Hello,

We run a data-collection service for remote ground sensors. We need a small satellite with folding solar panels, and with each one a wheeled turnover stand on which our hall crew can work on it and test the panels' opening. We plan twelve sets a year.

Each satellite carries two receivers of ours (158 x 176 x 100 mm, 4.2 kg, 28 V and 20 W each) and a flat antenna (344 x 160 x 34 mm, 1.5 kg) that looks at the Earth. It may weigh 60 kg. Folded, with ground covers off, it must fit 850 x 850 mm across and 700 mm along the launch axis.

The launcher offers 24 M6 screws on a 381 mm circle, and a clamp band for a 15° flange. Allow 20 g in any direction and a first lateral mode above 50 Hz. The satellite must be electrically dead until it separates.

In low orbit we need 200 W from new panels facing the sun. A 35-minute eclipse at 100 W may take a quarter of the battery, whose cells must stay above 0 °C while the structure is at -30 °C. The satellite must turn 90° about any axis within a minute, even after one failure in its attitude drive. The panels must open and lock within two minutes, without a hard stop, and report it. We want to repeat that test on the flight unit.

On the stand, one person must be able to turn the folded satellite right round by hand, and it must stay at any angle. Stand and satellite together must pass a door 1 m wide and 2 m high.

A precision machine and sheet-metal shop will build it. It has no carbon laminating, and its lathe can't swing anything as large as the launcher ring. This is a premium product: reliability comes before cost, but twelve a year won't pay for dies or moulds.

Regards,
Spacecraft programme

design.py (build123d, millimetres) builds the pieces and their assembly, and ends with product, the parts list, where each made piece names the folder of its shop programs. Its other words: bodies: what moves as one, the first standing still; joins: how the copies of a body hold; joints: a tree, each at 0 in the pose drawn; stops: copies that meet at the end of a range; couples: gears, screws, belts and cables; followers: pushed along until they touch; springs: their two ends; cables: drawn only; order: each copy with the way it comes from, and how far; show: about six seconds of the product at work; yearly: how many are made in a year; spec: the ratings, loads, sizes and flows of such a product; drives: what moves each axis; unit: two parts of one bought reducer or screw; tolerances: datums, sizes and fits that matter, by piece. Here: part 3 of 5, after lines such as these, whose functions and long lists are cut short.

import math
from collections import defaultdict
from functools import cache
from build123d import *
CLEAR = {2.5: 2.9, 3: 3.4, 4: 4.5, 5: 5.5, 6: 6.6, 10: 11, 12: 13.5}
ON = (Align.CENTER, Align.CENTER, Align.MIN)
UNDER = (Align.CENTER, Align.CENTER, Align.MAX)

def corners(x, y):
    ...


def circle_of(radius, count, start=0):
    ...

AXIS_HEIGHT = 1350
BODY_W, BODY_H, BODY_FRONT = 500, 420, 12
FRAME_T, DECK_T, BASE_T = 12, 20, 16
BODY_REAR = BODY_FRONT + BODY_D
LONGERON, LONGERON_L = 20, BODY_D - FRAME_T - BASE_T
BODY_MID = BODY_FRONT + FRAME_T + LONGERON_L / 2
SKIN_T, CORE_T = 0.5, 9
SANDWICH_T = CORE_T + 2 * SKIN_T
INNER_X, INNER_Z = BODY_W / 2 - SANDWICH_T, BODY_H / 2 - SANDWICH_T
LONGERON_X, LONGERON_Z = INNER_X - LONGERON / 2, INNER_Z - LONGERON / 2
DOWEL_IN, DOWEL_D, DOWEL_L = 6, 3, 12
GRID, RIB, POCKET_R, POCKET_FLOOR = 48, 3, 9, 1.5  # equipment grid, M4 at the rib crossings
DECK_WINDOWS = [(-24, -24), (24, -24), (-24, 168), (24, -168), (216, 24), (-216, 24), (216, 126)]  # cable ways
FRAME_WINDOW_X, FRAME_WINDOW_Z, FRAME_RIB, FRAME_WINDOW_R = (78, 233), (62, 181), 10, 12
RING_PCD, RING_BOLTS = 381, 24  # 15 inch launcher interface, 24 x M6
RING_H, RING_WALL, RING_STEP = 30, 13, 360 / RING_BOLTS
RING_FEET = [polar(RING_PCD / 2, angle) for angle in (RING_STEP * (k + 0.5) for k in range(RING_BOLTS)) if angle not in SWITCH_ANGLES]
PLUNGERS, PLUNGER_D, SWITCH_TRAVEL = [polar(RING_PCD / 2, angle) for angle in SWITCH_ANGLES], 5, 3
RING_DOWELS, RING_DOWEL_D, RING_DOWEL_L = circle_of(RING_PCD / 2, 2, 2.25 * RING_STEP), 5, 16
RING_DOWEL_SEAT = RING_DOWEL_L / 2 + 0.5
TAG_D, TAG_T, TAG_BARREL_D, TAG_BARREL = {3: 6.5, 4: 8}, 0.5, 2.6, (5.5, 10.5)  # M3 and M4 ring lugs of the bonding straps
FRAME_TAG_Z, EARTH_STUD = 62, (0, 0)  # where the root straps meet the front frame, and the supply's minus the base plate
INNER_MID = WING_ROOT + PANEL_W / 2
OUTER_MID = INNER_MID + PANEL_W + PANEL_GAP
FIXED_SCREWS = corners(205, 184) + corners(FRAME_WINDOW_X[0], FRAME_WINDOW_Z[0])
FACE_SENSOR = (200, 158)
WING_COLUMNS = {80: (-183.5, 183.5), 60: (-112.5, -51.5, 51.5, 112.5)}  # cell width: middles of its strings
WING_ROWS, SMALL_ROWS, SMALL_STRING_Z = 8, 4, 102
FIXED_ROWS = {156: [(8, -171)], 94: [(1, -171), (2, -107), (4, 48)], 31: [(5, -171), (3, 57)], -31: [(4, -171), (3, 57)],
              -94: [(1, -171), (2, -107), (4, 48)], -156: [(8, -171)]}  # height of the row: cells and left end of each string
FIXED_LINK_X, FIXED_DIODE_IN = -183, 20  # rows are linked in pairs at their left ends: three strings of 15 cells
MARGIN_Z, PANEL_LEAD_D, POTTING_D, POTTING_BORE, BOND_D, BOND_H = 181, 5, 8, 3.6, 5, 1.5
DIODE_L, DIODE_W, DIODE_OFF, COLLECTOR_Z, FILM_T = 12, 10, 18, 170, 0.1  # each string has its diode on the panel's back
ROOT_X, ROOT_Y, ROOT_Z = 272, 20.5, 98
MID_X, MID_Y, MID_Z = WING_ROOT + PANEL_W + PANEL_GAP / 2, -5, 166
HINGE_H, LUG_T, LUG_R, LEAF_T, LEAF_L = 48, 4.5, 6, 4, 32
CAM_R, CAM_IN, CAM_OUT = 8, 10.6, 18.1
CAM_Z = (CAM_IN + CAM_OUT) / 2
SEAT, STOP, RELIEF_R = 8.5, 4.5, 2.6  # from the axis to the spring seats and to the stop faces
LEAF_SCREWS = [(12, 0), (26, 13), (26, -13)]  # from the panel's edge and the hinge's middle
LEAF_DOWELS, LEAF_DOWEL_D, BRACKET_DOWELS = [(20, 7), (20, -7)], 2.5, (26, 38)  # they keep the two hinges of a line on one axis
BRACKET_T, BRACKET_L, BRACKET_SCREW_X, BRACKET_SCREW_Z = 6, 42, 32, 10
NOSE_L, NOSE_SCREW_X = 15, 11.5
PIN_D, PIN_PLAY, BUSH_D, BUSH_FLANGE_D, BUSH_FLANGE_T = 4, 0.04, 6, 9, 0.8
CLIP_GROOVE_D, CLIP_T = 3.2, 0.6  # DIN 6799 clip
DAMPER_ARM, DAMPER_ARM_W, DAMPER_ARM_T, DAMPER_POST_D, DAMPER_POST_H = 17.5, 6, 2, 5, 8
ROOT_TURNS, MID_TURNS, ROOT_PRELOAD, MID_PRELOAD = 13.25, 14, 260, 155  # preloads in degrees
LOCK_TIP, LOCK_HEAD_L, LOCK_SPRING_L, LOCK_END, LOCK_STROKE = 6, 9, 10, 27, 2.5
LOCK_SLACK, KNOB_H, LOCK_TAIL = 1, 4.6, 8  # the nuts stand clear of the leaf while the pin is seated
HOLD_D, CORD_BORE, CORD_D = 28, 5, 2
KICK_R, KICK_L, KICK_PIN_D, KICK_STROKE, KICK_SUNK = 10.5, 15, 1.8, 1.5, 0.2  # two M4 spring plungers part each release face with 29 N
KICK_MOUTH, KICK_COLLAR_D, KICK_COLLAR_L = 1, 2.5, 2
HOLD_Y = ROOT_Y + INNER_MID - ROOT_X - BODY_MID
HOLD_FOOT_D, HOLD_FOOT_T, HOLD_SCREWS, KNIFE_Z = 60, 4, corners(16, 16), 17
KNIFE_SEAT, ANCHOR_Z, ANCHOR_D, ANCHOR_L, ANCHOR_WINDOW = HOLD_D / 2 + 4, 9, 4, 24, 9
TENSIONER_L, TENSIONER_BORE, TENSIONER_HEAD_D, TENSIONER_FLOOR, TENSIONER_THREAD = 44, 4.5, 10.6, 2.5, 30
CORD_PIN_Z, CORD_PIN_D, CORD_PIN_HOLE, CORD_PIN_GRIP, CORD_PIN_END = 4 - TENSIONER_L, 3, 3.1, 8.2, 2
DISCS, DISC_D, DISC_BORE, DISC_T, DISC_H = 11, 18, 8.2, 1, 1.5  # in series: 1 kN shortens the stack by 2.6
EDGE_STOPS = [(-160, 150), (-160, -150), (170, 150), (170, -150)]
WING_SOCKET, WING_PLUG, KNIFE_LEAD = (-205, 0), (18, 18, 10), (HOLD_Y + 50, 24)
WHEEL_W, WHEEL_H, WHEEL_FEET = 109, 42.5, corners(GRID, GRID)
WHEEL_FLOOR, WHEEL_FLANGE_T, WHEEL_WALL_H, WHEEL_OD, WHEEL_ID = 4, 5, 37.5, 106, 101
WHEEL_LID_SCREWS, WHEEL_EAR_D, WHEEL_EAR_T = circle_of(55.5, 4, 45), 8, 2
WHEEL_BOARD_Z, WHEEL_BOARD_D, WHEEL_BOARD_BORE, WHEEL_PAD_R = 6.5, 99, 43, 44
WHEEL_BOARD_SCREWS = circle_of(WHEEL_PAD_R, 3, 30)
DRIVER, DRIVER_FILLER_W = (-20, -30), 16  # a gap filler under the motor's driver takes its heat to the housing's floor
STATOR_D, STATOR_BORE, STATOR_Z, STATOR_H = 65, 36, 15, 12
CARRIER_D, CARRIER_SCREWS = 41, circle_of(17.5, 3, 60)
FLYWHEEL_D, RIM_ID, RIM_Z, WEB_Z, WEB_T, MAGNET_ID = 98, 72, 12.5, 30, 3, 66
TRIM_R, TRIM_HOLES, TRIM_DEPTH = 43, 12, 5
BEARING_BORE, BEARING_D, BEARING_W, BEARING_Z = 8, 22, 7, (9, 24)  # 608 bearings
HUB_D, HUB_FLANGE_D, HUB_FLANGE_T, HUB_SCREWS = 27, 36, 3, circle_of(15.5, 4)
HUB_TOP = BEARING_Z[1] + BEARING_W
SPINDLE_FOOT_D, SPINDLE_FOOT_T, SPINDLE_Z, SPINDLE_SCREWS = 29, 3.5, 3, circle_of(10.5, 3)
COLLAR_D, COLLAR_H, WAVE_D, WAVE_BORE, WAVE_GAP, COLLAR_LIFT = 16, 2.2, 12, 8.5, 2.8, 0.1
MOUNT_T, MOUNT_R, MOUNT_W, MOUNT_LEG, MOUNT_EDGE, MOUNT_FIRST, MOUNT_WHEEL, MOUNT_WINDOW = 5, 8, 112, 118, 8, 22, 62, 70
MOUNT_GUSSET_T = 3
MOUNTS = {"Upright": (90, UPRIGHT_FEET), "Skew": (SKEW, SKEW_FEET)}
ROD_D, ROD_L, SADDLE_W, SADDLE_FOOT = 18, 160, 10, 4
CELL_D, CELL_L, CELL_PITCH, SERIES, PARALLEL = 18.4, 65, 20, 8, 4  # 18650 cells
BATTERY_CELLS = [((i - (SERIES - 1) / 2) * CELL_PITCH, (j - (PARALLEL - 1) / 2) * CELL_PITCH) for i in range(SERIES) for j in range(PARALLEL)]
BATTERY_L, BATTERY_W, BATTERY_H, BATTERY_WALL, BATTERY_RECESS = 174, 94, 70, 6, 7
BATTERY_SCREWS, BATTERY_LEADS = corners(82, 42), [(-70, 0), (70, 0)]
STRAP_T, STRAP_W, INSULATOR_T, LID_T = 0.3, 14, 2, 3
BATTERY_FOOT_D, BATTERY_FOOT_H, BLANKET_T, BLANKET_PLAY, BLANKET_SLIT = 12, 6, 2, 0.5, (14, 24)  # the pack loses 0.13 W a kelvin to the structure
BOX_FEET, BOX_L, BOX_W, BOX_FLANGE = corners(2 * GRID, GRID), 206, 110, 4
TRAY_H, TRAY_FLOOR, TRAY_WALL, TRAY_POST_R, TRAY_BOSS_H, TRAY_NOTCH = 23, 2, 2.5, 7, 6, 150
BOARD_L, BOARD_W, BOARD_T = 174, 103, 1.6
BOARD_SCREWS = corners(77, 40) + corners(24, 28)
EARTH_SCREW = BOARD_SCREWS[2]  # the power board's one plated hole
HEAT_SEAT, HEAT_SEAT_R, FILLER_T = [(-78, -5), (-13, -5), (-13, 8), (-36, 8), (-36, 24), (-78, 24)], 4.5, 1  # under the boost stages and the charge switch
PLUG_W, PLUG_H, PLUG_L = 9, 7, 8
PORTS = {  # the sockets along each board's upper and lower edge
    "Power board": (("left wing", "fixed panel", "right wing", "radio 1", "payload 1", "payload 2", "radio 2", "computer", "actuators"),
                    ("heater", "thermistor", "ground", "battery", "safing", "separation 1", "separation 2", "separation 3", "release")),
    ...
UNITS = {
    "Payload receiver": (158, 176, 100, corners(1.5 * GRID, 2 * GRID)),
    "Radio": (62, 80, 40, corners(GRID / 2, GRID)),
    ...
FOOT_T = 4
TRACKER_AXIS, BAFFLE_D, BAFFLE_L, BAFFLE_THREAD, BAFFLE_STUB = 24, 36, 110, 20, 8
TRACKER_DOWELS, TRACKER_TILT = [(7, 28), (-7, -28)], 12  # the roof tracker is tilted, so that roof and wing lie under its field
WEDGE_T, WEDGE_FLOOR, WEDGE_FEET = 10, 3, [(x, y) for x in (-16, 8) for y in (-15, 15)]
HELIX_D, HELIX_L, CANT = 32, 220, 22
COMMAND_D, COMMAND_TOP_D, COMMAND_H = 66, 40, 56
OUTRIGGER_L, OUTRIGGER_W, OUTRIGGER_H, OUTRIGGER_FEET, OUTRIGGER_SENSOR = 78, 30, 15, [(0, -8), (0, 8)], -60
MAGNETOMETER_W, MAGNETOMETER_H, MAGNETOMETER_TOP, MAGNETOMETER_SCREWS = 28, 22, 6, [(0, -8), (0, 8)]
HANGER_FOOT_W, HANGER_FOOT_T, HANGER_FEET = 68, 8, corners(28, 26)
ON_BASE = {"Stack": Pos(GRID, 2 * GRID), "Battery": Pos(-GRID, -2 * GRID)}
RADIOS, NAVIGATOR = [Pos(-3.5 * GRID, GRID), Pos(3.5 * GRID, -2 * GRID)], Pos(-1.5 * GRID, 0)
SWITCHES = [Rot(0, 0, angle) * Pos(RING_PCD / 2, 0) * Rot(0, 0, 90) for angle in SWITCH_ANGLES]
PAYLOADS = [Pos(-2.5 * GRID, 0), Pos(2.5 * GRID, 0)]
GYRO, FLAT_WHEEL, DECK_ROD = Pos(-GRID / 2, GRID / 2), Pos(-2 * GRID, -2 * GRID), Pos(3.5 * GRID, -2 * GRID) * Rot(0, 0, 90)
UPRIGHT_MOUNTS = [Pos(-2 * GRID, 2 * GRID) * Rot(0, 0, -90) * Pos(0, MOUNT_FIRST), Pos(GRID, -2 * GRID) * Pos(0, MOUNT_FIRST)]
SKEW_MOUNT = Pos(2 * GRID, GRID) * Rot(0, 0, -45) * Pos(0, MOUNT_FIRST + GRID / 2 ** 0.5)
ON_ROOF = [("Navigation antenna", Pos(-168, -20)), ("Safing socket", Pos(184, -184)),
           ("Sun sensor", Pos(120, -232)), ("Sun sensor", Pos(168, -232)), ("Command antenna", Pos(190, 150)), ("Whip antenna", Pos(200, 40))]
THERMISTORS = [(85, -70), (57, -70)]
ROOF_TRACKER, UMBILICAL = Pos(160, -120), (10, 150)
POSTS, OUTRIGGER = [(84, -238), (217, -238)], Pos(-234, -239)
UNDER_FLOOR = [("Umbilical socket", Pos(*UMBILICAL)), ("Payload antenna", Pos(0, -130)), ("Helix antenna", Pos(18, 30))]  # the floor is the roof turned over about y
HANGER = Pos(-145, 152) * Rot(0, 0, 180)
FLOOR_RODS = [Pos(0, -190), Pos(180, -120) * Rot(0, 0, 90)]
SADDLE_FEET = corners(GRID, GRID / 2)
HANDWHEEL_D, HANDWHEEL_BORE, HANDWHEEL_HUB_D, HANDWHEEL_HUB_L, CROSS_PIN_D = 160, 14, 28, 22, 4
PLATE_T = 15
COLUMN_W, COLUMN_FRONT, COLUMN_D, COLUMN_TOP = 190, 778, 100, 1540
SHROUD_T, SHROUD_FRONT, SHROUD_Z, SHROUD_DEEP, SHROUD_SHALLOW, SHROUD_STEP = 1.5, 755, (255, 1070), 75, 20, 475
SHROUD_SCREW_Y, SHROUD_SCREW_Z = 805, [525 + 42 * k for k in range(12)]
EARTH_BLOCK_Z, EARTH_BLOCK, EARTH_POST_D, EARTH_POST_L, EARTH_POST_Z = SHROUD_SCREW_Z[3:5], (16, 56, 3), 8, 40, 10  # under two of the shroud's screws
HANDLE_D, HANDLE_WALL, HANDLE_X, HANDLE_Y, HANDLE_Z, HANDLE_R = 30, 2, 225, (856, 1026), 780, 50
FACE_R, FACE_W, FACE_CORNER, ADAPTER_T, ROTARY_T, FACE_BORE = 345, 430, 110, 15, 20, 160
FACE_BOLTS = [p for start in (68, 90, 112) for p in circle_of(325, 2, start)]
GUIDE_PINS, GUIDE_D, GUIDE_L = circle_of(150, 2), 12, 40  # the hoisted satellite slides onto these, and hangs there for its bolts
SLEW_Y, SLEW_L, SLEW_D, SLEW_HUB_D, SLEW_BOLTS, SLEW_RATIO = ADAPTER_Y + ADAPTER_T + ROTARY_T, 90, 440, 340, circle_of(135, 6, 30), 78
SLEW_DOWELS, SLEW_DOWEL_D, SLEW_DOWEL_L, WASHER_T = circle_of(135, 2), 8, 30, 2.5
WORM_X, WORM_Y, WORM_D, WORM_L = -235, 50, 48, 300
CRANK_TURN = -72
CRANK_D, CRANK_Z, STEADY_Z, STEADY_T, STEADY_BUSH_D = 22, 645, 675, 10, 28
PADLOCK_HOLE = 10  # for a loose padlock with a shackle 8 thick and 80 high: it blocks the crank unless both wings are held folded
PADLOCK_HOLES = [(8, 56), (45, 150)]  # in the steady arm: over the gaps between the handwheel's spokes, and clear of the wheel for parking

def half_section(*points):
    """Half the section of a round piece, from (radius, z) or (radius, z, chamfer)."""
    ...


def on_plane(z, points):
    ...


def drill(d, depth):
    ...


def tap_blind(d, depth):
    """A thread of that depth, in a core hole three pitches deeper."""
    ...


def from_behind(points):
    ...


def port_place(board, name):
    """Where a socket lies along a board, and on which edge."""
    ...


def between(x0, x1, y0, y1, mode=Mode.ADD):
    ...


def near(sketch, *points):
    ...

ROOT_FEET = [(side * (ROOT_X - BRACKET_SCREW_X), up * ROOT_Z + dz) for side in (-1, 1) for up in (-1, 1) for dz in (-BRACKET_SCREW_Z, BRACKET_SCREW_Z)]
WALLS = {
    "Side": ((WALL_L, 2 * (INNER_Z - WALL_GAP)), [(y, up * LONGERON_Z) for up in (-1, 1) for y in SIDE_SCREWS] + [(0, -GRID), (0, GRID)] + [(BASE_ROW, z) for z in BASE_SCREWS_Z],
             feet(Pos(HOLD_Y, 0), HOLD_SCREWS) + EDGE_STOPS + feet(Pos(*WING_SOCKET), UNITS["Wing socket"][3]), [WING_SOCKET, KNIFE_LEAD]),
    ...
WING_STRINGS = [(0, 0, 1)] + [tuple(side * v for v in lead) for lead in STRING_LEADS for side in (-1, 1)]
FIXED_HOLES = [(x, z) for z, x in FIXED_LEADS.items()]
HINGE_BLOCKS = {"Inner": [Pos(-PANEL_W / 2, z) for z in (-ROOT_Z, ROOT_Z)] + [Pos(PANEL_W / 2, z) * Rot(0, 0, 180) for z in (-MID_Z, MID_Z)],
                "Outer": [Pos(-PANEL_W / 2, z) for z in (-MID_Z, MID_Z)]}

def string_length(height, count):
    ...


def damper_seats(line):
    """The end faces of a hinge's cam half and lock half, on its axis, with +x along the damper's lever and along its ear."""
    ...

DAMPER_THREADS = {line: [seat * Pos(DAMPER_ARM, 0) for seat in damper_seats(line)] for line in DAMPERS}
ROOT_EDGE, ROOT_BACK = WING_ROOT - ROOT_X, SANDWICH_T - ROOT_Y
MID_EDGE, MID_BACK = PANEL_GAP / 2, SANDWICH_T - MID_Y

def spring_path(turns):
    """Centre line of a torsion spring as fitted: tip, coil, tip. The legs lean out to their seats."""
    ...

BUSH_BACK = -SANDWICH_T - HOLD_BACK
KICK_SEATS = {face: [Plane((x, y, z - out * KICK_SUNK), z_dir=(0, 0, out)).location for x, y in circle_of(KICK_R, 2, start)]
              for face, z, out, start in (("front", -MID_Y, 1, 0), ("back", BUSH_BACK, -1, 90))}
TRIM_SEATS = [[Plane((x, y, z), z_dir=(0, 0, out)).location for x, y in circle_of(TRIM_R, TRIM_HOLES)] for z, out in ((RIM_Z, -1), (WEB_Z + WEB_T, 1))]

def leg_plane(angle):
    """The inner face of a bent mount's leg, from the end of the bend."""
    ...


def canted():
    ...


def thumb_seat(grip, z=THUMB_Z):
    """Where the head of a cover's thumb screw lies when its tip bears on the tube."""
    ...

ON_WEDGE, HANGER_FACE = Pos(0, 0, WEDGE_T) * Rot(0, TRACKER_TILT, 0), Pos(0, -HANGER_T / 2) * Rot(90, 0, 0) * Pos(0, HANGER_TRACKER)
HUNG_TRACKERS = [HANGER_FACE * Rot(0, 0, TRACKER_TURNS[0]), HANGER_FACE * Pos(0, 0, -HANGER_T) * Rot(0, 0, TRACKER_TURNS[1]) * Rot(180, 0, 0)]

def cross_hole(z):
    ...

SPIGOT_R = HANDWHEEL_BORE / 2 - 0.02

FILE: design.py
@cache
def make_shroud():  # its front lies in XY, y is the height, and the flanges rise along +z
    half, low, high = COLUMN_W / 2, *SHROUD_Z
    with BuildPart() as shroud:
        with BuildSketch(Plane.XZ.offset(-low)) as section:
            for x, y, r, mode in ((half + SHROUD_T, 0, 2 * SHROUD_T, Mode.ADD), (half, SHROUD_T, SHROUD_T, Mode.SUBTRACT)):
                with Locations((0, y + SHROUD_DEEP)):
                    RectangleRounded(2 * x, 2 * SHROUD_DEEP, r, mode=mode)
            between(-COLUMN_W, COLUMN_W, SHROUD_DEEP, 3 * SHROUD_DEEP, Mode.SUBTRACT)
        extrude(section.sketch, low - high)
        with Locations((0, SHROUD_STEP, SHROUD_SHALLOW)):
            Box(2 * COLUMN_W, high, SHROUD_DEEP, align=(Align.CENTER, Align.MAX, Align.MIN), mode=Mode.SUBTRACT)
        with Locations(*[Plane((0, z, SHROUD_SCREW_Y - SHROUD_FRONT), z_dir=(1, 0, 0)) for z in SHROUD_SCREW_Z]):
            Hole(CLEAR[6] / 2)
    return shroud.part


@cache
def make_earthing_block():  # two 4 mm sockets for the wrist straps
    width, length, thickness = EARTH_BLOCK
    low, high = EARTH_BLOCK_Z
    with BuildPart() as block:
        with BuildSketch():
            SlotOverall(length, width, rotation=90)
            with GridLocations(0, high - low, 1, 2):
                Circle(CLEAR[5] / 2, mode=Mode.SUBTRACT)
        extrude(amount=thickness)
        with on_plane(EARTH_POST_L, [(0, -EARTH_POST_Z), (0, EARTH_POST_Z)]):
            Cylinder(EARTH_POST_D / 2, EARTH_POST_L, align=UNDER)
            drill(4, 20)
    return block.part


@cache
def make_push_handle():
    front, rear = HANDLE_Y
    with BuildPart() as handle:
        with BuildLine() as path:
            FilletPolyline((COLUMN_W / 2, front), (HANDLE_X, front), (HANDLE_X, rear), (-HANDLE_X, rear), (-HANDLE_X, front), (-COLUMN_W / 2, front), radius=HANDLE_R)
        with BuildSketch(Plane((COLUMN_W / 2, front, 0), z_dir=(1, 0, 0))):
            Circle(HANDLE_D / 2)
            Circle(HANDLE_D / 2 - HANDLE_WALL, mode=Mode.SUBTRACT)
        sweep(path=path.line)
    return handle.part


def face_outline():
    with BuildSketch() as outline:
        Circle(FACE_R)
        Rectangle(FACE_W, 2 * FACE_R + 1, mode=Mode.INTERSECT)
        fillet([v for v in outline.vertices() if abs(v.Y) > 1], FACE_CORNER)
        Circle(FACE_BORE / 2, mode=Mode.SUBTRACT)
    return outline.sketch


@cache
def make_adapter_plate():  # +z is its back; it takes the 24 x M6 of the 381 launcher circle
    with BuildPart() as plate:
        extrude(face_outline(), ADAPTER_T)
        with on_plane(ADAPTER_T, circle_of(RING_PCD / 2, RING_BOLTS)):
            CounterBoreHole(CLEAR[6] / 2, 5.5, 7)
        with on_plane(0, FACE_BOLTS):
            Hole(CLEAR[10] / 2)
        with on_plane(0, from_behind(PLUNGERS)):
            Hole(10 / 2)  # the separation switches stand free, so that the satellite can be powered
        with on_plane(RING_DOWEL_SEAT, from_behind(RING_DOWELS)):
            drill(RING_DOWEL_D, ADAPTER_T)  # its two dowels come off with it
        with on_plane(0, GUIDE_PINS):
            Hole(GUIDE_D / 2 + 0.1)
        with Locations(Plane((0, FACE_R, ADAPTER_T / 2), z_dir=(0, 1, 0))):
            tap_blind(8, 16)  # for a hoist ring
    return plate.part


@cache
def make_rotary_plate():  # +z is its front
    with BuildPart() as plate:
        extrude(face_outline(), ROTARY_T)
        with on_plane(ROTARY_T, SLEW_BOLTS):
            CounterBoreHole(CLEAR[12] / 2, 10, 12.5)
        with on_plane(0, FACE_BOLTS):
            Hole(10 / 2)
        with on_plane(0, GUIDE_PINS):
            Hole(GUIDE_D / 2)
    return plate.part


WORM_WHEEL_R = -WORM_X - WORM_D / 2 + 3
WORM_AXIS = Plane((WORM_X, 0, SLEW_L - WORM_Y), z_dir=(0, -1, 0), x_dir=(1, 0, 0))


@cache
def make_slewing_case():  # from its back face, +z toward the satellite
    with BuildPart() as case:
        Cylinder(SLEW_D / 2, SLEW_L - 15, align=ON)
        with Locations(WORM_AXIS):
            Cylinder(WORM_D / 2 + 10, WORM_L)
            Cylinder(WORM_D / 2 + 0.1, WORM_L - 39.8, mode=Mode.SUBTRACT)
            with Locations((0, 0, WORM_L / 2)):
                drill(CRANK_D + 0.1, 30)
        revolve(half_section((100, 24.9), (WORM_WHEEL_R + 2, 24.9), (WORM_WHEEL_R + 2, 55.1), (SLEW_HUB_D / 2 + 0.05, 55.1), (SLEW_HUB_D / 2 + 0.05, SLEW_L), (100, SLEW_L)), Axis.Z, mode=Mode.SUBTRACT)
        Hole(100)
        with Locations(*[Plane((x, y, 0), z_dir=(0, 0, -1)) for x, y in SLEW_BOLTS]):
            drill(12, 20)
        with on_plane(SLEW_DOWEL_L - PLATE_T + 1, SLEW_DOWELS):
            drill(SLEW_DOWEL_D, SLEW_DOWEL_L)
    return case.part


@cache
def make_slewing_ring():
    with BuildPart() as ring:
        revolve(half_section((100, 25), (WORM_WHEEL_R, 25), (WORM_WHEEL_R, 55), (SLEW_HUB_D / 2, 55), (SLEW_HUB_D / 2, SLEW_L), (100, SLEW_L)), Axis.Z)
        with Locations((0, 0, SLEW_L - WORM_Y)):
            Torus(-WORM_X, WORM_D / 2 + 0.3, mode=Mode.SUBTRACT)
        with on_plane(SLEW_L, SLEW_BOLTS):
            drill(12, 22)
    return ring.part


@cache
def make_slewing_worm():  # +z toward its input end
    half, end = WORM_L / 2 - 20, WORM_L / 2 + 5
    with BuildPart() as worm:
        revolve(half_section((0, -half), (WORM_D / 2, -half), (WORM_D / 2, half), (CRANK_D / 2, half), (CRANK_D / 2, end), (SPIGOT_R, end), (SPIGOT_R, end + 20, 1), (0, end + 20)), Axis.Z)
        cross_hole(end + 10)
    return worm.part


CRANK_L = AXIS_HEIGHT - WORM_L / 2 - 5 - CRANK_Z


@cache
def make_crank_shaft():  # from the handwheel's shoulder up to the worm
    r = CRANK_D / 2
    with BuildPart() as shaft:
        revolve(half_section((0, -HANDWHEEL_HUB_L), (SPIGOT_R, -HANDWHEEL_HUB_L, 1), (SPIGOT_R, 0), (r, 0), (r, CRANK_L), (0, CRANK_L)), Axis.Z)
        with Locations((0, 0, CRANK_L)):
            drill(HANDWHEEL_BORE, 22)
        with Locations(Rot(0, 0, CRANK_TURN)):
            cross_hole(-7)
        cross_hole(CRANK_L - 10)
    return shaft.part


@cache
def make_steady_arm():  # about the crank shaft
    x, y = -COLUMN_W / 2 - WORM_X, COLUMN_FRONT + COLUMN_D - SLEW_Y - WORM_Y
    with BuildPart() as arm:
        with BuildSketch() as plan:
            Polygon((-22, -22), (22, -22), (22, y - 100), (x - 40, y - 40), (x, y - 40), (x, y), (x - 60, y), (-22, y - 82), align=None)
            fillet(near(plan, (-22, -22), (22, -22), (22, y - 100), (x - 40, y - 40), (x - 60, y), (-22, y - 82)), 20)
            Circle(STEADY_BUSH_D / 2, mode=Mode.SUBTRACT)
            with Locations(*PADLOCK_HOLES):
                Circle(PADLOCK_HOLE / 2, mode=Mode.SUBTRACT)
        extrude(amount=STEADY_T)
    return arm.part


@cache
def make_steady_bush():  # its bead snaps out under the arm
    r, bore, under = STEADY_BUSH_D / 2 - 0.02, CRANK_D / 2 + 0.15, -STEADY_T - 0.4
    with BuildPart() as bush:
        revolve(half_section((bore, under - 4), (r - 0.5, under - 4), (r + 0.35, under - 1), (r + 0.35, under), (r, under), (r, 0), (r + 3, 0), (r + 3, 3), (bore, 3)), Axis.Z)
    return bush.part


# ---- Where each copy stands, what it moves with, and in which order it goes on ----

at, bodies, joins, joints, stops, springs = defaultdict(list), defaultdict(list), [], [], [], []
UP, DOWN, BACK, FORWARD, RIGHT, LEFT = (0, 0, 1), (0, 0, -1), (0, 1, 0), (0, -1, 0), (1, 0, 0), (-1, 0, 0)
HERE, OVER = Location(), Rot(0, 180, 0)
SATELLITE = Pos(0, 0, AXIS_HEIGHT)
FACING = Plane.XZ.location  # stands a plate up, with its +z toward the front

# The loom's runs, by the subassembly that carries them: what the tie bases are bonded to, the way that face looks, the way of the bundle,
# and the places in the body's frame, in their order toward the boards
DECK_REAR, BASE_FRONT, (WINDOW_X, WINDOW_Z) = BODY_MID + DECK_T / 2, BODY_REAR - BASE_T, DECK_WINDOWS[4]
PAYLOAD_TOP, UNDER_LONGERON, MOUNT_BACK = DECK_REAR + UNITS["Payload receiver"][2], INNER_Z - LONGERON, MOUNT_FIRST + MOUNT_R + MOUNT_T - 2 * GRID
PAYLOAD_SIDE, RADIO_SIDE = PAYLOADS[1].position.X - UNITS["Payload receiver"][0] / 2, RADIOS[1].position.X - UNITS["Radio"][0] / 2
BATTERY_END, BATTERY_MID = ON_BASE["Battery"].position.X + BATTERY_L / 2, ON_BASE["Battery"].position.Y
WALL_TIES, LONGERON_TIES, MOUNT_TIES, RIB_TIE, RADIO_TIE, UPPER_ROW, LOWER_ROW = (140, 242), (330, 410, 490), (149, 243), 175, 503, 186, -14
LOOM = {
    "deck": {
        "x mount": ("Upright mount-1", RIGHT, BACK, [(MOUNT_BACK, y, 130) for y in MOUNT_TIES]),
        "z mount": ("Upright mount-2", UP, BACK, [(24, y, MOUNT_BACK) for y in MOUNT_TIES]),
        "gyro": ("Gyro-1", DOWN, RIGHT, [(-46, 254, 6)]),
        "deck low": ("Deck-1", BACK, UP, [(12, DECK_REAR, -128)]),
        "deck middle": ("Deck-1", BACK, UP, [(0, DECK_REAR, z) for z in (-64, 8, 88)]),
        "deck top": ("Deck-1", BACK, RIGHT, [(x, DECK_REAR, 160) for x in (10, 85, 160)]),
        "right deck": ("Deck-1", BACK, UP, [(WINDOW_X, DECK_REAR, 75)]),
        "left deck": ("Deck-1", BACK, UP, [(-WINDOW_X, DECK_REAR, 75)]),
        "right payload": ("Payload receiver-1", BACK, (1, 0, 2), [(155, PAYLOAD_TOP, 10), (188, PAYLOAD_TOP, 78)]),
        "left payload": ("Payload receiver-2", BACK, (-1, 0, 2), [(-155, PAYLOAD_TOP, 10), (-188, PAYLOAD_TOP, 78)]),
        "feed side": ("Payload receiver-2", RIGHT, BACK, [(-PAYLOAD_SIDE, 352, -70)]),
        "feed top": ("Payload receiver-2", BACK, LEFT, [(-PAYLOAD_SIDE - 6, PAYLOAD_TOP, -60)]),
    },
    "frame": {
        "upper rib": ("Front frame-1", BACK, DOWN, [(RIB_TIE, BODY_FRONT + FRAME_T, FRAME_WINDOW_Z[0])]),
        "lower rib": ("Front frame-1", BACK, UP, [(RIB_TIE, BODY_FRONT + FRAME_T, -FRAME_WINDOW_Z[0])]),
        "front longeron": ("Longeron-1", DOWN, BACK, [(LONGERON_X, y, UNDER_LONGERON) for y in (85, 135, 198)]),
        "right longeron": ("Longeron-1", DOWN, BACK, [(LONGERON_X - 2, y, UNDER_LONGERON) for y in LONGERON_TIES]),
        "left longeron": ("Longeron-2", DOWN, BACK, [(2 - LONGERON_X, y, UNDER_LONGERON) for y in LONGERON_TIES]),
    },
    "battery": {"battery": ("Battery block-1", RIGHT, BACK, [(BATTERY_END, 490, BATTERY_MID)])},
    "base": {
        "upper row": ("Base plate-1", FORWARD, LEFT, [(k * GRID, BASE_FRONT, UPPER_ROW) for k in (-3, -1, 0, 1, 2, 3)]),
        "lower row": ("Base plate-1", FORWARD, LEFT, [(k * GRID, BASE_FRONT, LOWER_ROW) for k in range(4)]),
        "stack end": ("Base plate-1", FORWARD, DOWN, [(164, BASE_FRONT, z) for z in (125, 35)]),
        "base low": ("Base plate-1", FORWARD, RIGHT, [(12, BASE_FRONT, -170)]),
        "base right": ("Base plate-1", FORWARD, UP, [(116, BASE_FRONT, z) for z in (-132, -58)]),
        "base corner": ("Base plate-1", FORWARD, (3, 0, -2), [(-160, BASE_FRONT, 126)]),
        "base left": ("Base plate-1", FORWARD, DOWN, [(-110, BASE_FRONT, 70)]),
        "stack side": ("Base plate-1", FORWARD, UP, [(-72, BASE_FRONT, 100)]),
        "navigator": ("Navigation receiver-1", FORWARD, RIGHT, [(NAVIGATOR.position.X, BASE_FRONT - UNITS["Navigation receiver"][2], 0)]),
        "radio 1": ("Radio-1", RIGHT, BACK, [(-RADIO_SIDE, RADIO_TIE, RADIOS[0].position.Y)]),
        "radio 2": ("Radio-2", LEFT, BACK, [(RADIO_SIDE, RADIO_TIE, RADIOS[1].position.Y)]),
    },
    "floor": {
        "rod 2": ("Floor skin-1", UP, (-2, 3, 0), [(80, 150, -INNER_Z)]),
        "rod 3": ("Floor skin-1", UP, (1, 1, 0), [(-120, 100, -INNER_Z), (-50, 170, -INNER_Z)]),
        "rods": ("Floor skin-1", UP, BACK, [(24, 242, -INNER_Z)]),
        "floor middle": ("Floor skin-1", UP, BACK, [(40, 380, -INNER_Z)]),
        "floor rear": ("Floor skin-1", UP, (1, 1, 0), [(62, 472, -INNER_Z)]),
    },
    "right": {
        "right wall": ("Side skin-1", LEFT, BACK, [(INNER_X, y, WINDOW_Z) for y in (55, *WALL_TIES)]),
        "right wall top": ("Side skin-1", LEFT, BACK, [(INNER_X, WALL_TIES[1], DECK_WINDOWS[-1][1])]),
    },
    "left": {
        "left wall": ("Side skin-3", RIGHT, BACK, [(-INNER_X, y, WINDOW_Z) for y in WALL_TIES]),
        "left wall top": ("Side skin-3", RIGHT, DOWN, [(-INNER_X, 105, 115)]),
    },
}


def point(frame, *local):
    return [round(v, 3) for v in (frame * Pos(*local)).position]


def heading(frame, way=UP):
    return [round(v, 5) for v in (frame * Pos(*way)).position - frame.position]


def aimed(origin, way):
    return Plane(origin, z_dir=way).location


class Group:
    """A subassembly in its own frame."""

    def __init__(self, name, frame=HERE, body="bus"):
        self.name, self.frame, self.body, self.steps = name, frame, body, []

    def put(self, piece, *places, way=None, travel=40, body=None, join=(), along=False):
        """Adds copies, which come from way (else from their own +z). along: with the step before, as one bought unit."""
        steps, names = defaultdict(list), []
        for place in places or [HERE]:
            at[piece].append(self.frame * place)
            names.append(name := f"{piece}-{len(at[piece])}")
            bodies[body or self.body].append(name)
            joins.extend([name, other, how] for other, how in join)
            steps[tuple(heading(self.frame, way) if way else heading(self.frame * place))].append(name)
        if along:
            self.steps[-1]["put"] += names
        else:
            self.steps += [{"put": copies, "from": list(source), "travel": travel} for source, copies in steps.items()]
        return names if len(names) > 1 else names[0]

    def screw(self, d, length, place, points, z, body=None, travel=None):
        return self.put(f"Screw M{d}x{length}", *[place * Pos(x, y, z) for x, y in points], travel=travel or length + 2, body=body)

    def unit(self, name, place, length=12, travel=40):
        self.put(name, place, travel=travel)
        if name.endswith("socket"):
            self.put(name.replace("socket", "plug"), place * Pos(0, 0, UNITS[name][2]), along=True)
        self.screw(4, length, place, UNITS[name][3], FOOT_T)

    def lug(self, d, length, place, body=None):
        """A ring lug under its screw. Returns the lug's frame."""
        self.put(f"Ring lug M{d}", place, travel=8, body=body)
        self.screw(d, length, place, [(0, 0)], TAG_T, body=body)
        return self.frame * place

    def take(self, group, way=UP, travel=80):
        """Fits a finished group, which comes from way in its own frame."""
        self.steps += [{"group": group.name, "steps": group.steps}, {"put": ["@" + group.name], "from": heading(group.frame, way), "travel": travel}]

    def hinge(self, name, on, place, **more):
        joints.append({"name": name, "type": "hinge", "on": on, "moves": name, "at": point(self.frame * place, 0, 0, 0), "axis": heading(self.frame * place), **more})


def tie_bases(group, stage):
    """They are set out by a template, and bonded with low-outgassing epoxy on abraded lands."""
    for run, (host, face, along, places) in LOOM[stage].items():
        for place in places:
            seat = SATELLITE * Plane(place, x_dir=along, z_dir=face).location
            RUNS[run].append(group.put("Tie base", group.frame.inverse() * seat, travel=6, join=[(host, "glue")]))
            HOLDS[RUNS[run][-1]] = seat


def close_ties(group, *stages):
    """The step at which the ties on these subassemblies are closed. Their sizes follow from the leads."""
    group.steps.append(step := {"put": [], "in_place": "tied"})
    TIE_STEPS.update({base: step for stage in stages for run in LOOM[stage] for base in RUNS[run]})


def sandwich(group, z, back, core, face, *inserts):
    """Bonds a honeycomb panel whose back lies at z, round its inserts."""
    skin = group.put(back, Pos(0, 0, z))
    middle = group.put(core, Pos(0, 0, z + SKIN_T), join=[(skin, "glue")])
    for piece, places in inserts:
        group.put(piece, *[Pos(0, 0, z + SKIN_T) * place for place in places], join=[(skin if piece == "Hinge block" else middle, "glue")])
    return skin, group.put(face, Pos(0, 0, z + SKIN_T + CORE_T), join=[(middle, "glue")])


def solar_sandwich(group, kind, face, *inserts):
    """A panel with a film on its cell side, which lies at z = 0."""
    back, skin = sandwich(group, -SANDWICH_T, f"{kind} back skin", f"{kind} core", f"{face} face skin", *inserts)
    return back, group.put(f"{face} film", Pos(0, 0, -FILM_T), join=[(skin, "glue")])


def lay_string(group, skin, size, place):
    name = "{}x{}x{}".format(*size)
    group.put("Cells " + name, place, travel=10, join=[(skin, "glue")])
    group.put("Silver " + name, place, along=True)


def reaction_wheel(parent, name, place):
    wheel = Group(name + " unit", parent.frame * place)
    housing = wheel.put("Wheel housing")
    wheel.put("Wheel spindle", travel=45)
    wheel.put("Countersunk screw M3x6", *[Pos(*p) * OVER for p in SPINDLE_SCREWS], travel=10)
    wheel.put("Wheel gap filler", Pos(*DRIVER, WHEEL_FLOOR), join=[(housing, "glue")])  # it cures under the board
    wheel.put("Wheel board", Pos(0, 0, WHEEL_BOARD_Z))
    wheel.screw(2.5, 6, HERE, WHEEL_BOARD_SCREWS, WHEEL_BOARD_Z + BOARD_T)
    motor = Group(name + " stator", wheel.frame)
    carrier = motor.put("Stator carrier")
    stator = motor.put("Wheel stator", Pos(0, 0, STATOR_Z), join=[(carrier, "glue")])
    wheel.take(motor)  # its two leads then plug in beside it
    wheel.put("Countersunk screw M3x10", *[Pos(*p) * OVER for p in CARRIER_SCREWS], travel=12)
    rotor = Group(name + " rotor", wheel.frame, name)
    rotor.put("Wheel hub")
    for z in BEARING_Z:
        rotor.put("Bearing outer ring", Pos(0, 0, z))
        rotor.put("Bearing inner ring", Pos(0, 0, z), body="bus", along=True)
        if z == BEARING_Z[0]:
            rotor.put("Bearing spacer", Pos(0, 0, z + BEARING_W))
    rim = Group(name + " rim", wheel.frame, name)
    flywheel = rim.put("Flywheel")
    magnets = rim.put("Magnet ring", Pos(0, 0, STATOR_Z), way=DOWN, join=[(flywheel, "glue")])
    rotor.take(rim)
    rotor.screw(2.5, 5, HERE, HUB_SCREWS, WEB_Z + WEB_T)
    # The finished rotor is balanced on its own bearings, in two planes, to ISO 21940 G1 (0.9 g mm). The measurement chooses the holes,
    # and the screws are ground to weight; a pair in one plane gives up to 14 g mm.
    rotor.put("Trim screw", *[seats[k] for seats in TRIM_SEATS for k in (0, TRIM_HOLES // 3)], travel=6)
    wheel.take(rotor)
    wheel.put("Preload collar", Pos(0, 0, HUB_TOP))
    wheel.put("Preload spring", Pos(0, 0, HUB_TOP + COLLAR_H))
    wheel.put("Wheel cover")
    wheel.screw(3, 8, HERE, WHEEL_LID_SCREWS, WHEEL_WALL_H + WHEEL_EAR_T)
    wheel.put("Countersunk screw M4x8", Pos(0, 0, WHEEL_H), travel=10)
    parent.take(wheel, travel=20)
    parent.screw(4, 12 if place is FLAT_ON_DECK else 10, place, WHEEL_FEET, WHEEL_FLANGE_T)
    wheel.hinge(name, "bus", HERE)
    WHEELS[name] = wheel.frame
    drives.append({"joint": name, "by": [stator, magnets], "rated": 0.025, "peak": 0.05, "speed": 8100 * 6, "brake": False})


def wheel_mount(deck, name, kind, place):
    angle, holes = MOUNTS[kind]
    mount = Group(name + " mount", deck.frame * place)
    plate = mount.put(f"{kind} mount")
    for x, out in ((MOUNT_W / 2, RIGHT), (-MOUNT_W / 2 - MOUNT_GUSSET_T, LEFT)):
        mount.put(f"{kind} gusset", Pos(x, 0) * Plane.YZ.location, way=out, join=[(plate, "weld")])
    deck.take(mount)
    deck.screw(4, 12, place, holes, MOUNT_T)
    reaction_wheel(deck, name, place * leg_plane(angle) * Pos(0, MOUNT_WHEEL))


def magnetic_rod(group, place):
    rod = group.put("Magnetic rod", place)
    group.put("Rod saddle", *[place * Pos(x, 0) * Rot(0, 0, 90) * Rot(90, 0, 0) for x in (-GRID, GRID)], way=heading(place), join=[(rod, "glue")])
    group.screw(4, 12, place, SADDLE_FEET, SADDLE_FOOT)
    RODS.append(group.frame * place)


def battery(frame):
    pack = Group("battery", frame)
    block = pack.put("Battery block")
    bottom = INSULATOR_T + STRAP_T
    cells = pack.put("Battery cell", *[Pos(x, y, bottom) if k // PARALLEL % 2 else Pos(x, y, bottom + CELL_L) * OVER for k, (x, y) in enumerate(BATTERY_CELLS)],
                     way=UP, travel=80, join=[(block, "glue")])
    for first, count in [(0, 2), (2, 2), (4, 2), (6, 2), (0, 1), (1, 2), (3, 2), (5, 2), (7, 1)]:  # straps are spot welded
        under = count == 2 and first % 2 == 0
        place = Pos((first + (count - SERIES) / 2) * CELL_PITCH, 0, INSULATOR_T if under else bottom + CELL_L)
        strap = pack.put("Series strap" if count == 2 else "End strap", place, way=DOWN if under else UP,
                         join=[(cell, "weld") for cell in cells[first * PARALLEL:(first + count) * PARALLEL]])
    pack.put("Battery insulator", way=DOWN, join=[("Series strap-1", "glue")])
    lid = pack.put("Battery lid", Pos(0, 0, BATTERY_H))
    pack.screw(3, 10, HERE, BATTERY_SCREWS, BATTERY_H + LID_T)
    pack.put("Battery protection", Pos(0, 0, BATTERY_H + LID_T), join=[(lid, "glue")])
    pack.put("Battery heater", aimed((0, -BATTERY_W / 2, BATTERY_H / 2), FORWARD), join=[(block, "glue")])
    return pack


def plug_place(board, name):
    """The mouth of a socket in the stack, with +z pointing out of it."""
    x, edge = port_place(board, name)
    height = STACK.index(board) * TRAY_H + TRAY_BOSS_H + BOARD_T + PLUG_H / 2
    return Plane((x, edge * BOARD_W / 2, height), x_dir=RIGHT, z_dir=(0, edge, 0)).location


def wall(name, kind, frame):
    panel = Group(name, frame)
    _, fixings, tapped, leads = WALLS[kind]
    _, face = sandwich(panel, 0, f"{kind} skin", f"{kind} core", f"{kind} skin", ("Through insert", [Pos(*p) for p in fixings]), ("Tapped insert", [Pos(*p) for p in tapped]))
    panel.put("Cable bush", *[Pos(*lead, SANDWICH_T) for lead in leads if lead not in (WING_SOCKET, UMBILICAL)], join=[(face, "glue")])
    if kind == "Roof":
        panel.put("Thermistor", *[Pos(x, y, SANDWICH_T) for x, y in THERMISTORS], join=[(face, "glue")])
    return panel


def close_wall(panel, kind):
    satellite.take(panel, travel=60)
    satellite.screw(4, 16, SATELLITE.inverse() * panel.frame, WALLS[kind][1], SANDWICH_T)


def tracker(group, mount, place, length, cover):
    group.put("Dowel 3x12", *[place * Pos(x, y, FOOT_T - DOWEL_L) for x, y in TRACKER_DOWELS], travel=14, join=[(mount, "press")])
    group.unit("Star tracker", place, length)
    mouth = place * Plane((-UNITS["Star tracker"][0] / 2, 0, TRACKER_AXIS), z_dir=LEFT, x_dir=FORWARD).location
    group.put("Baffle", mouth)
    covers.append((cover, group.frame * mouth * Pos(0, 0, 8), thumb_seat(BAFFLE_D)))
    TRACKERS.append(group.frame * place)


def damper(group, line, cam_body, lock_body):
    """One for each hinge line: its lever goes with the cam half, its case with the lock half."""
    (lever, ear), lift = damper_seats(line), Pos(0, 0, DAMPER_POST_H)
    for thread_at, body in zip(DAMPER_THREADS[line], (cam_body, lock_body)):
        group.put("Damper post", thread_at, travel=12, body=body)
    group.put("Damper rotor", lever * lift, travel=10, body=cam_body)
    group.put("Damper case", ear * lift, body=lock_body, along=True)
    for thread_at, body in zip(DAMPER_THREADS[line], (cam_body, lock_body)):
        group.screw(2.5, 16, thread_at * lift, [(0, 0)], DAMPER_ARM_T, body=body)


def hinge(parent, name, place, cam_piece, lock_piece, cam_body, lock_body, lock_way, turns, spring_turn, damped):
    """One hinge with its spring and its lock. For folding, the knurled nut is run down: it draws the pin and holds it back."""
    whole = Group(name, parent.frame * place, cam_body)
    cam = whole.put(cam_piece)
    whole.put("Hinge bush", Pos(0, 0, CAM_OUT), OVER * Pos(0, 0, CAM_OUT), travel=10, join=[(cam, "press")])
    if damped:
        whole.put("Thrust washer", *[end * Pos(0, 0, CAM_OUT + BUSH_FLANGE_T) for end in (HERE, OVER)], travel=5)
    coil = Group(name + " spring", whole.frame * Rot(0, 0, spring_turn), cam_body)
    spring = coil.put("Root spring" if turns == ROOT_TURNS else "Mid spring")
    coil.put("Spring arbor")
    whole.take(coil, BACK)
    lock = Group(name + " lock half", whole.frame, lock_body)
    leaf = lock.put(lock_piece)
    bore, inward = aimed((0, 0, CAM_Z), lock_way), [-v for v in lock_way]
    lock_spring = lock.put("Lock spring", bore * Pos(0, 0, LOCK_TIP + LOCK_HEAD_L), way=inward)
    pin = lock.put("Lock pin", bore * Pos(0, 0, LOCK_TIP), way=inward, body=name + " lock")
    lock.put("Knurled nut M2", bore * Pos(0, 0, LOCK_END + LOCK_SLACK), travel=10, body=name + " lock")
    lock.put("Nut M2", bore * Pos(0, 0, LOCK_END + LOCK_SLACK + KNOB_H), travel=5, body=name + " lock")  # the knurled nut is jammed against it for flight
    whole.take(lock, lock_way)
    whole.put("Hinge pin", travel=60, body=lock_body)
    whole.put("Clip", Pos(0, 0, HINGE_H / 2 + 0.12), Pos(0, 0, -HINGE_H / 2 - 0.12 - CLIP_T), way=LEFT, travel=8, body=lock_body)
    if damped:
        damper(whole, "root" if turns == ROOT_TURNS else "mid", cam_body, lock_body)
    first, _, last = spring_path(turns)
    springs.append({"copy": spring, "from": [cam_body, point(coil.frame, *first)], "to": [lock_body, point(coil.frame, *last)]})
    springs.append({"copy": lock_spring, "from": [name + " lock", point(whole.frame * bore, 0, 0, LOCK_TIP + LOCK_HEAD_L)],
                    "to": [lock_body, point(whole.frame * bore, 0, 0, LOCK_TIP + LOCK_HEAD_L + LOCK_SPRING_L)]})
    LOCKS.append({"name": name + " lock", "type": "slide", "on": lock_body, "moves": name + " lock", "at": point(whole.frame * bore, 0, 0, LOCK_TIP + LOCK_HEAD_L),
                  "axis": heading(whole.frame * bore), "range": [0, LOCK_STROKE]})
    stops.extend([{"joint": name + " lock", "at": 0, "between": [pin, cam]}, {"joint": name + " lock", "at": LOCK_STROKE, "between": [pin, leaf]}])
    return whole, cam, leaf


def fix_leaf(group, leaf, place, edge, side, back, bonded, toward, body=None):
    """bonded: the screw that carries the bonding strap's lug into the hinge block. toward: where the lug points."""
    seat = lambda e, z: place * Plane((side * (edge + e), back + LEAF_T, z), x_dir=toward, z_dir=BACK).location
    group.put("Dowel 2.5x12", *[seat(*p) * Pos(0, 0, -DOWEL_L) for p in LEAF_DOWELS], travel=14, body=body, join=[(leaf, "press")])
    group.put("Screw M3x12", *[seat(*p) for p in LEAF_SCREWS if p != bonded], travel=14, body=body)
    return group.lug(3, 12, seat(*bonded), body)


def kick_plungers(panel, side):
    """Two in each face of the inner bush. Each is screwed in from the other face, until its case stands just under its own."""
    for face, seats in KICK_SEATS.items():
        for k, seat in enumerate(seats, 1):
            name = f"{side} {face} kick {k}"
            case = panel.put("Kick case", seat, way=heading(seat, DOWN), travel=25)
            pin = panel.put("Kick pin", seat, body=name, along=True)
            KICKS.append({"name": name, "type": "slide", "on": panel.body, "moves": name, "at": point(panel.frame * seat, 0, 0, -KICK_MOUTH),
                          "axis": heading(panel.frame * seat, DOWN), "range": [0, KICK_STROKE]})
            stops.extend({"joint": name, "at": end, "between": [pin, case]} for end in (0, KICK_STROKE))
            KICK_PINS[side, face].append((name, pin))


def with_lock_nut(parent, piece, nut, place, out):
    """Screws a piece in, with its lock nut run on first."""
    pair = Group(f"{piece} {len(at[piece]) + 1} with its nut", parent.frame * place, parent.body)
    pair.put(piece, Pos(0, 0, out))
    pair.put(nut, way=DOWN, travel=20)
    parent.take(pair, travel=20)

def wing_panel(side, kind, frame, middle):
    panel = Group(f"{side} {kind.lower()} panel", frame * Pos(middle, 0, 0) * FACING, f"{side} {kind.lower()}")
    skin, face = solar_sandwich(panel, kind, "Wing", ("Hinge block", HINGE_BLOCKS[kind]))
    bush = panel.put(f"{kind} bush", way=DOWN, join=[(skin, "glue")])
    upright = Rot(0, 0, 180 if side == "left" else 0)  # the cells lie the same way up on both wings
    for width, middles in WING_COLUMNS.items():
        for x in middles:
            lay_string(panel, face, (width, 40, WING_ROWS), upright * Pos(x, 0))
    for z in (-SMALL_STRING_Z, SMALL_STRING_Z):
        lay_string(panel, face, (40, 30, SMALL_ROWS), Pos(0, z))
    panel.put("Wing potting", upright, travel=15, join=[(face, "glue")])
    panel.put("Blocking diode", *[upright * Pos(hole + out * DIODE_OFF, MARGIN_Z, -SANDWICH_T) * OVER for _, hole, out in WING_STRINGS], travel=5, join=[(skin, "glue")])
    if kind == "Inner":
        kick_plungers(panel, side)
    else:
        back = Pos(0, 0, BUSH_BACK)
        panel.put("Tensioner", back * Pos(0, 0, TENSIONER_FLOOR), travel=60)
        for k in range(DISCS):
            panel.put("Disc spring", back * (Pos(0, 0, -(k + 1) * DISC_H) if k % 2 else Pos(0, 0, -k * DISC_H) * OVER), way=DOWN)
        for k in range(2):  # the second jams the first
            panel.put("Thin nut M8", back * OVER * Pos(0, 0, DISCS * DISC_H + 4 * k), travel=25)
        across = back * Plane((0, CORD_PIN_GRIP / 2 - 0.1, TENSIONER_FLOOR + CORD_PIN_Z), x_dir=UP, z_dir=BACK).location
        panel.put("Cord pin", across, travel=20)
        panel.put("Cord pin clip", across * Pos(0, 0, -CORD_PIN_GRIP - CLIP_T - 0.02), way=DOWN, travel=8)
    PANELS[side, kind] = panel.frame * upright
    return panel, bush


def wing(side, frame, base):
    inner, outer = f"{side} inner", f"{side} outer"
    whole = Group(f"{side} wing", frame, inner)
    panel, inner_bush = wing_panel(side, "Inner", frame, INNER_MID)
    whole.take(panel, travel=10)
    held, brackets, cams, root_lugs = {"root": {}, "mid": {}}, {}, {}, {}
    for level, up in (("upper", 1), ("lower", -1)):
        up *= heading(frame)[2]
        place = Pos(ROOT_X, ROOT_Y, up * ROOT_Z)
        root, bracket, root_leaf = hinge(whole, f"{side} {level} root", place, "Root bracket", "Root leaf", "bus", inner, RIGHT, ROOT_TURNS, 0, up < 0)
        brackets[bracket] = SATELLITE.inverse() * root.frame
        nose = lambda y, z: aimed((NOSE_SCREW_X, y, z), FORWARD)
        stop_screw = root.put("Stop screw", nose(-STOP - 16, -CAM_Z), travel=18)
        root.put("Thin nut M4", nose(-SEAT - BRACKET_T, -CAM_Z), travel=8)
        root.put("Open switch", nose(-SEAT - BRACKET_T, CAM_Z), travel=12)
        whole.take(root, BACK)
        root_lugs[up] = fix_leaf(whole, root_leaf, place, ROOT_EDGE, 1, ROOT_BACK, LEAF_SCREWS[1 + (up > 0)], (0, 0, -up))
        place = Pos(MID_X, MID_Y, up * MID_Z)
        mid, cam_leaf, lock_leaf = hinge(whole, f"{side} {level} mid", place, "Cam leaf", "Lock leaf", outer, inner, BACK, MID_TURNS, 180, up < 0)
        whole.take(mid, BACK)
        cams[cam_leaf] = place, fix_leaf(whole, lock_leaf, place, MID_EDGE, -1, MID_BACK, LEAF_SCREWS[0], RIGHT)
        for line in held:
            held[line][f"{side} {level} {line} lock"] = LOCK_STROKE
    panel, outer_bush = wing_panel(side, "Outer", frame, OUTER_MID)
    whole.take(panel)
    for leaf, (place, lug) in cams.items():
        STRAPS.append(("mid", frame * place, (inner, lug), (outer, fix_leaf(whole, leaf, place, MID_EDGE, 1, MID_BACK, LEAF_SCREWS[0], LEFT, outer))))
    satellite.take(whole, FORWARD)
    for bracket, place in brackets.items():
        satellite.put("Dowel 3x12", *[place * aimed((-x, DOWEL_L - SEAT - BRACKET_T, 0), FORWARD) for x in BRACKET_DOWELS], travel=14, join=[(bracket, "press")])
    for up, lug in root_lugs.items():
        edge = Plane((BODY_W / 2, BODY_FRONT + FRAME_T / 2, up * FRAME_TAG_Z), x_dir=(0, 0, -up), z_dir=RIGHT).location
        STRAPS.append(("root", frame * Pos(ROOT_X, ROOT_Y, up * (FRAME_TAG_Z - 20)), ("bus", satellite.lug(3, 6, SIDES[side] * edge)), (inner, lug)))
    for face, other in (("front", outer_bush), ("back", base)):
        followers.extend({"joint": name, "between": [pin, other], "toward": -1} for name, pin in KICK_PINS[side, face])
    joints.append({"name": f"{side} root", "type": "hinge", "on": "bus", "moves": inner, "at": point(frame, ROOT_X, ROOT_Y, 0), "axis": heading(frame),
                   "range": [0, 90], "after": held["root"]})
    joints.append({"name": f"{side} mid", "type": "hinge", "on": inner, "moves": outer, "at": point(frame, MID_X, MID_Y, 0), "axis": heading(frame, DOWN),
                   "range": [0, 180], "after": held["mid"]})
    stops.extend([{"joint": f"{side} root", "at": 0, "between": [root_leaf, stop_screw]}, {"joint": f"{side} root", "at": 90, "between": [inner_bush, base]},
                  {"joint": f"{side} mid", "at": 0, "between": [cam_leaf, lock_leaf]}, {"joint": f"{side} mid", "at": 180, "between": [outer_bush, inner_bush]}])


def build_satellite():
    base = Pos(0, BODY_REAR, 0) * FACING
    inside, behind = base * Pos(0, 0, BASE_T), base * OVER
    pins = corners(LONGERON_X - DOWEL_IN, LONGERON_Z - DOWEL_IN)
    deck = Group("equipped deck", SATELLITE * Pos(0, BODY_MID + DECK_T / 2, 0) * FACING)
    top = Pos(0, 0, DECK_T)
    deck.put("Deck")
    for name, kind, place in (("skew wheel", "Skew", SKEW_MOUNT), ("x wheel", "Upright", UPRIGHT_MOUNTS[0]), ("z wheel", "Upright", UPRIGHT_MOUNTS[1])):
        wheel_mount(deck, name, kind, top * place)
    reaction_wheel(deck, "y wheel", FLAT_ON_DECK)
    deck.unit("Gyro", top * GYRO)
    magnetic_rod(deck, top * DECK_ROD)
    for place in PAYLOADS:
        deck.unit("Payload receiver", OVER * place)
    tie_bases(deck, "deck")
    satellite.take(deck)
    bars = [Plane((x, BODY_MID, z), x_dir=(x, 0, 0), z_dir=(0, -x * z, 0)).location for x, z in corners(LONGERON_X, LONGERON_Z)]
    for bar in bars:
        satellite.put("Longeron", bar, way=heading(bar, RIGHT))
    satellite.put("Screw M5x25", *[bar * aimed((LONGERON / 2 - 6, 0, 0), RIGHT) for bar in bars])
    satellite.put("Dowel 3x12", *[FACING * Pos(x, z, -BODY_FRONT - FRAME_T - DOWEL_L / 2) for x, z in pins])
    satellite.put("Front frame", FACING * Pos(0, 0, -BODY_FRONT - FRAME_T))
    satellite.screw(6, 20, FACING, corners(LONGERON_X, LONGERON_Z), 5.5 - BODY_FRONT - FRAME_T)

    front = Group("fixed panel", SATELLITE * FACING)
    skin, face = solar_sandwich(front, "Fixed", "Fixed", ("Tapped insert", [Pos(*p) for p in FIXED_SCREWS]))
    for z, strings in FIXED_ROWS.items():
        for count, left in strings:
            lay_string(front, face, (60, 40, count), Pos(left + string_length(40, count) / 2, z) * Rot(0, 0, 90))
    front.put("Fixed potting", travel=15, join=[(face, "glue")])
    front.put("Face sun sensor", Pos(*FACE_SENSOR), join=[(face, "glue")])
    front.put("Blocking diode", *[Pos(x - FIXED_DIODE_IN, z, -SANDWICH_T) * OVER for x, z in FIXED_HOLES[::2]], travel=5, join=[(skin, "glue")])
    front.put("Panel spacer", *[Pos(x, z, -BODY_FRONT) for x, z in FIXED_SCREWS], way=DOWN, join=[(skin, "glue")])
    satellite.take(front)
    satellite.screw(4, 20, FACING * OVER, FIXED_SCREWS, BODY_FRONT + FRAME_T)
    tie_bases(satellite, "frame")

    rear = Group("equipped base", SATELLITE)
    base_plate = rear.put("Base plate", base)
    launcher_ring = Group("pinned ring", SATELLITE * behind)
    ring = launcher_ring.put("Separation ring")
    dowels = [Pos(x, z, -RING_DOWEL_L / 2) for x, z in from_behind(RING_DOWELS)]
    launcher_ring.put("Dowel 5x16", *dowels, way=DOWN, join=[(ring, "press")])
    rear.take(launcher_ring)
    rear.screw(6, 20, inside, RING_FEET, -7)
    for place in SWITCHES:
        rear.unit("Separation switch", inside * place, travel=60)
    place = inside * ON_BASE["Battery"]
    rear.put("Battery mat", place, join=[(base_plate, "glue")])
    rear.put("Battery foot", *[place * Pos(*p) for p in BOX_FEET])
    rear.take(battery(SATELLITE * place * Pos(0, 0, BATTERY_FOOT_H)))
    rear.screw(4, 20, place, BOX_FEET, BATTERY_FOOT_H + BOX_FLANGE)
    tie_bases(rear, "battery")
    close_ties(rear, "battery")
    rear.put("Battery blanket", place, travel=100, join=[(base_plate, "glue")])
    for level, board in enumerate(STACK):
        place = inside * ON_BASE["Stack"] * Pos(0, 0, level * TRAY_H)
        tray, earthed = rear.put("Tray", place), board == "Power board"
        if earthed:
            rear.put("Gap filler", place * Pos(0, 0, TRAY_BOSS_H - FILLER_T), join=[(tray, "glue")])
        rear.put(board, place * Pos(0, 0, TRAY_BOSS_H))
        rear.screw(3, 6, place, [p for p in BOARD_SCREWS if not (earthed and p == EARTH_SCREW)], TRAY_BOSS_H + BOARD_T)
        if earthed:
            FRAMES["minus lug"] = rear.lug(3, 6, place * Pos(*EARTH_SCREW, TRAY_BOSS_H + BOARD_T) * Rot(0, 0, -65))
            FRAMES["earth lug"] = rear.lug(4, 10, inside * Pos(*EARTH_STUD) * Rot(0, 0, 125))
    rear.put("Tray lid", place * Pos(0, 0, TRAY_H))
    rear.screw(4, 80, place, BOX_FEET, TRAY_H + LID_T)
    for board, (upper, lower) in PORTS.items():
        rear.put("Plug", *[inside * ON_BASE["Stack"] * plug_place(board, name) for name in upper + lower if "wing" not in name], travel=12)
    rear.put("Array plug", *[inside * ON_BASE["Stack"] * plug_place("Power board", f"{side} wing") for side in SIDES], travel=12)
    for place in RADIOS:
        rear.unit("Radio", inside * place)
    rear.unit("Navigation receiver", inside * NAVIGATOR)
    tie_bases(rear, "base")
    rear.put("Dowel 3x12", *[inside * Pos(x, z, -DOWEL_L / 2) for x, z in pins])
    satellite.take(rear, BACK, 120)
    satellite.screw(6, 20, behind, corners(LONGERON_X, LONGERON_Z), 5.5 - BASE_T)

    outside, bases = Pos(0, 0, SANDWICH_T), {}
    floor = wall("floor", "Floor", SATELLITE * OVER * Pos(0, BODY_MID, INNER_Z))
    for place in FLOOR_RODS:
        magnetic_rod(floor, place * OVER)
    for name, place in UNDER_FLOOR:
        floor.unit(name, outside * place)
    covers.append(("Cone cover", floor.frame * outside * place * Pos(0, 0, 55), thumb_seat(HELIX_D)))
    hanger = floor.put("Tracker hanger", outside * HANGER)
    floor.screw(4, 16, outside * HANGER, HANGER_FEET, HANGER_FOOT_T)
    for place in HUNG_TRACKERS:
        tracker(floor, hanger, outside * HANGER * place, 12, "Grey cover")
    tie_bases(floor, "floor")
    close_wall(floor, "Floor")
    close_ties(satellite, "deck", "frame", "base", "floor")  # the loom is laid while both sides and the roof are open
    for side, turn in SIDES.items():
        panel = wall(f"{side} wall", "Side", SATELLITE * turn * Plane((INNER_X, BODY_MID, 0), x_dir=BACK, z_dir=RIGHT).location)
        seat = outside * Pos(HOLD_Y, 0)
        post = Group(f"{side} hold-down", panel.frame * seat)
        bases[side] = post.put("Hold-down base")
        post.put("Dowel 4x24", aimed((0, -ANCHOR_L / 2, ANCHOR_Z), BACK), travel=30, join=[(bases[side], "press")])
        panel.take(post)
        panel.screw(4, 12, seat, HOLD_SCREWS, HOLD_FOOT_T)
        for end in (-1, 1):
            mouth = Plane((0, end * HOLD_D / 2, KNIFE_Z), x_dir=RIGHT, z_dir=(0, end, 0)).location
            with_lock_nut(panel, "Hot knife", "Thin nut M6", seat * mouth, KNIFE_SEAT - HOLD_D / 2)
        panel.unit("Wing socket", outside * Pos(*WING_SOCKET))
        panel.put("Edge stop", *[outside * Pos(*p) for p in EDGE_STOPS])
        panel.screw(4, 20, outside, EDGE_STOPS, 12)
        tie_bases(panel, side)
        close_wall(panel, "Side")
        close_ties(satellite, side)  # through the open roof
        FRAMES[side] = panel.frame
    roof = wall("roof", "Roof", SATELLITE * Pos(0, BODY_MID, INNER_Z))
    close_wall(roof, "Roof")
    top = Pos(0, BODY_MID, BODY_H / 2)
    wedge = satellite.put("Tracker wedge", top * ROOF_TRACKER)
    satellite.screw(4, 10, top * ROOF_TRACKER, WEDGE_FEET, WEDGE_FLOOR, travel=25)
    tracker(satellite, wedge, top * ROOF_TRACKER * ON_WEDGE, 10, "Red cover")
    for name, place in ON_ROOF:
        satellite.unit(name, top * place)
        if name == "Command antenna":
            covers.append(("Antenna cap", SATELLITE * top * place * canted() * Pos(0, 0, COMMAND_H), thumb_seat(COMMAND_TOP_D, -4.5)))
    satellite.put("Sighting post", *[top * Pos(*p) for p in POSTS])
    satellite.put("Outrigger", top * OUTRIGGER)
    satellite.screw(4, 16, top * OUTRIGGER, OUTRIGGER_FEET, OUTRIGGER_H - 6)
    satellite.put("Magnetometer", top * OUTRIGGER * Pos(OUTRIGGER_SENSOR, 0, MAGNETOMETER_TOP), way=DOWN)
    satellite.screw(3, 10, top * OUTRIGGER * Pos(OUTRIGGER_SENSOR, 0), MAGNETOMETER_SCREWS, OUTRIGGER_H - 4)
    FRAMES.update(roof=roof.frame, floor=floor.frame, deck=deck.frame, base=SATELLITE * inside)

    for side, turn in SIDES.items():
        wing(side, SATELLITE * turn, bases[side])
    satellite.screw(4, 16, FACING, ROOT_FEET, BRACKET_T - BODY_FRONT)
    adapter = Group("pinned adapter", SATELLITE * behind * Pos(0, 0, RING_H))
    plate = adapter.put("Adapter plate")
    adapter.put("Dowel 5x16", *dowels, way=DOWN, join=[(plate, "press")])
    satellite.take(adapter)
    satellite.screw(6, 20, behind, circle_of(RING_PCD / 2, RING_BOLTS), RING_H + ADAPTER_T - 7)
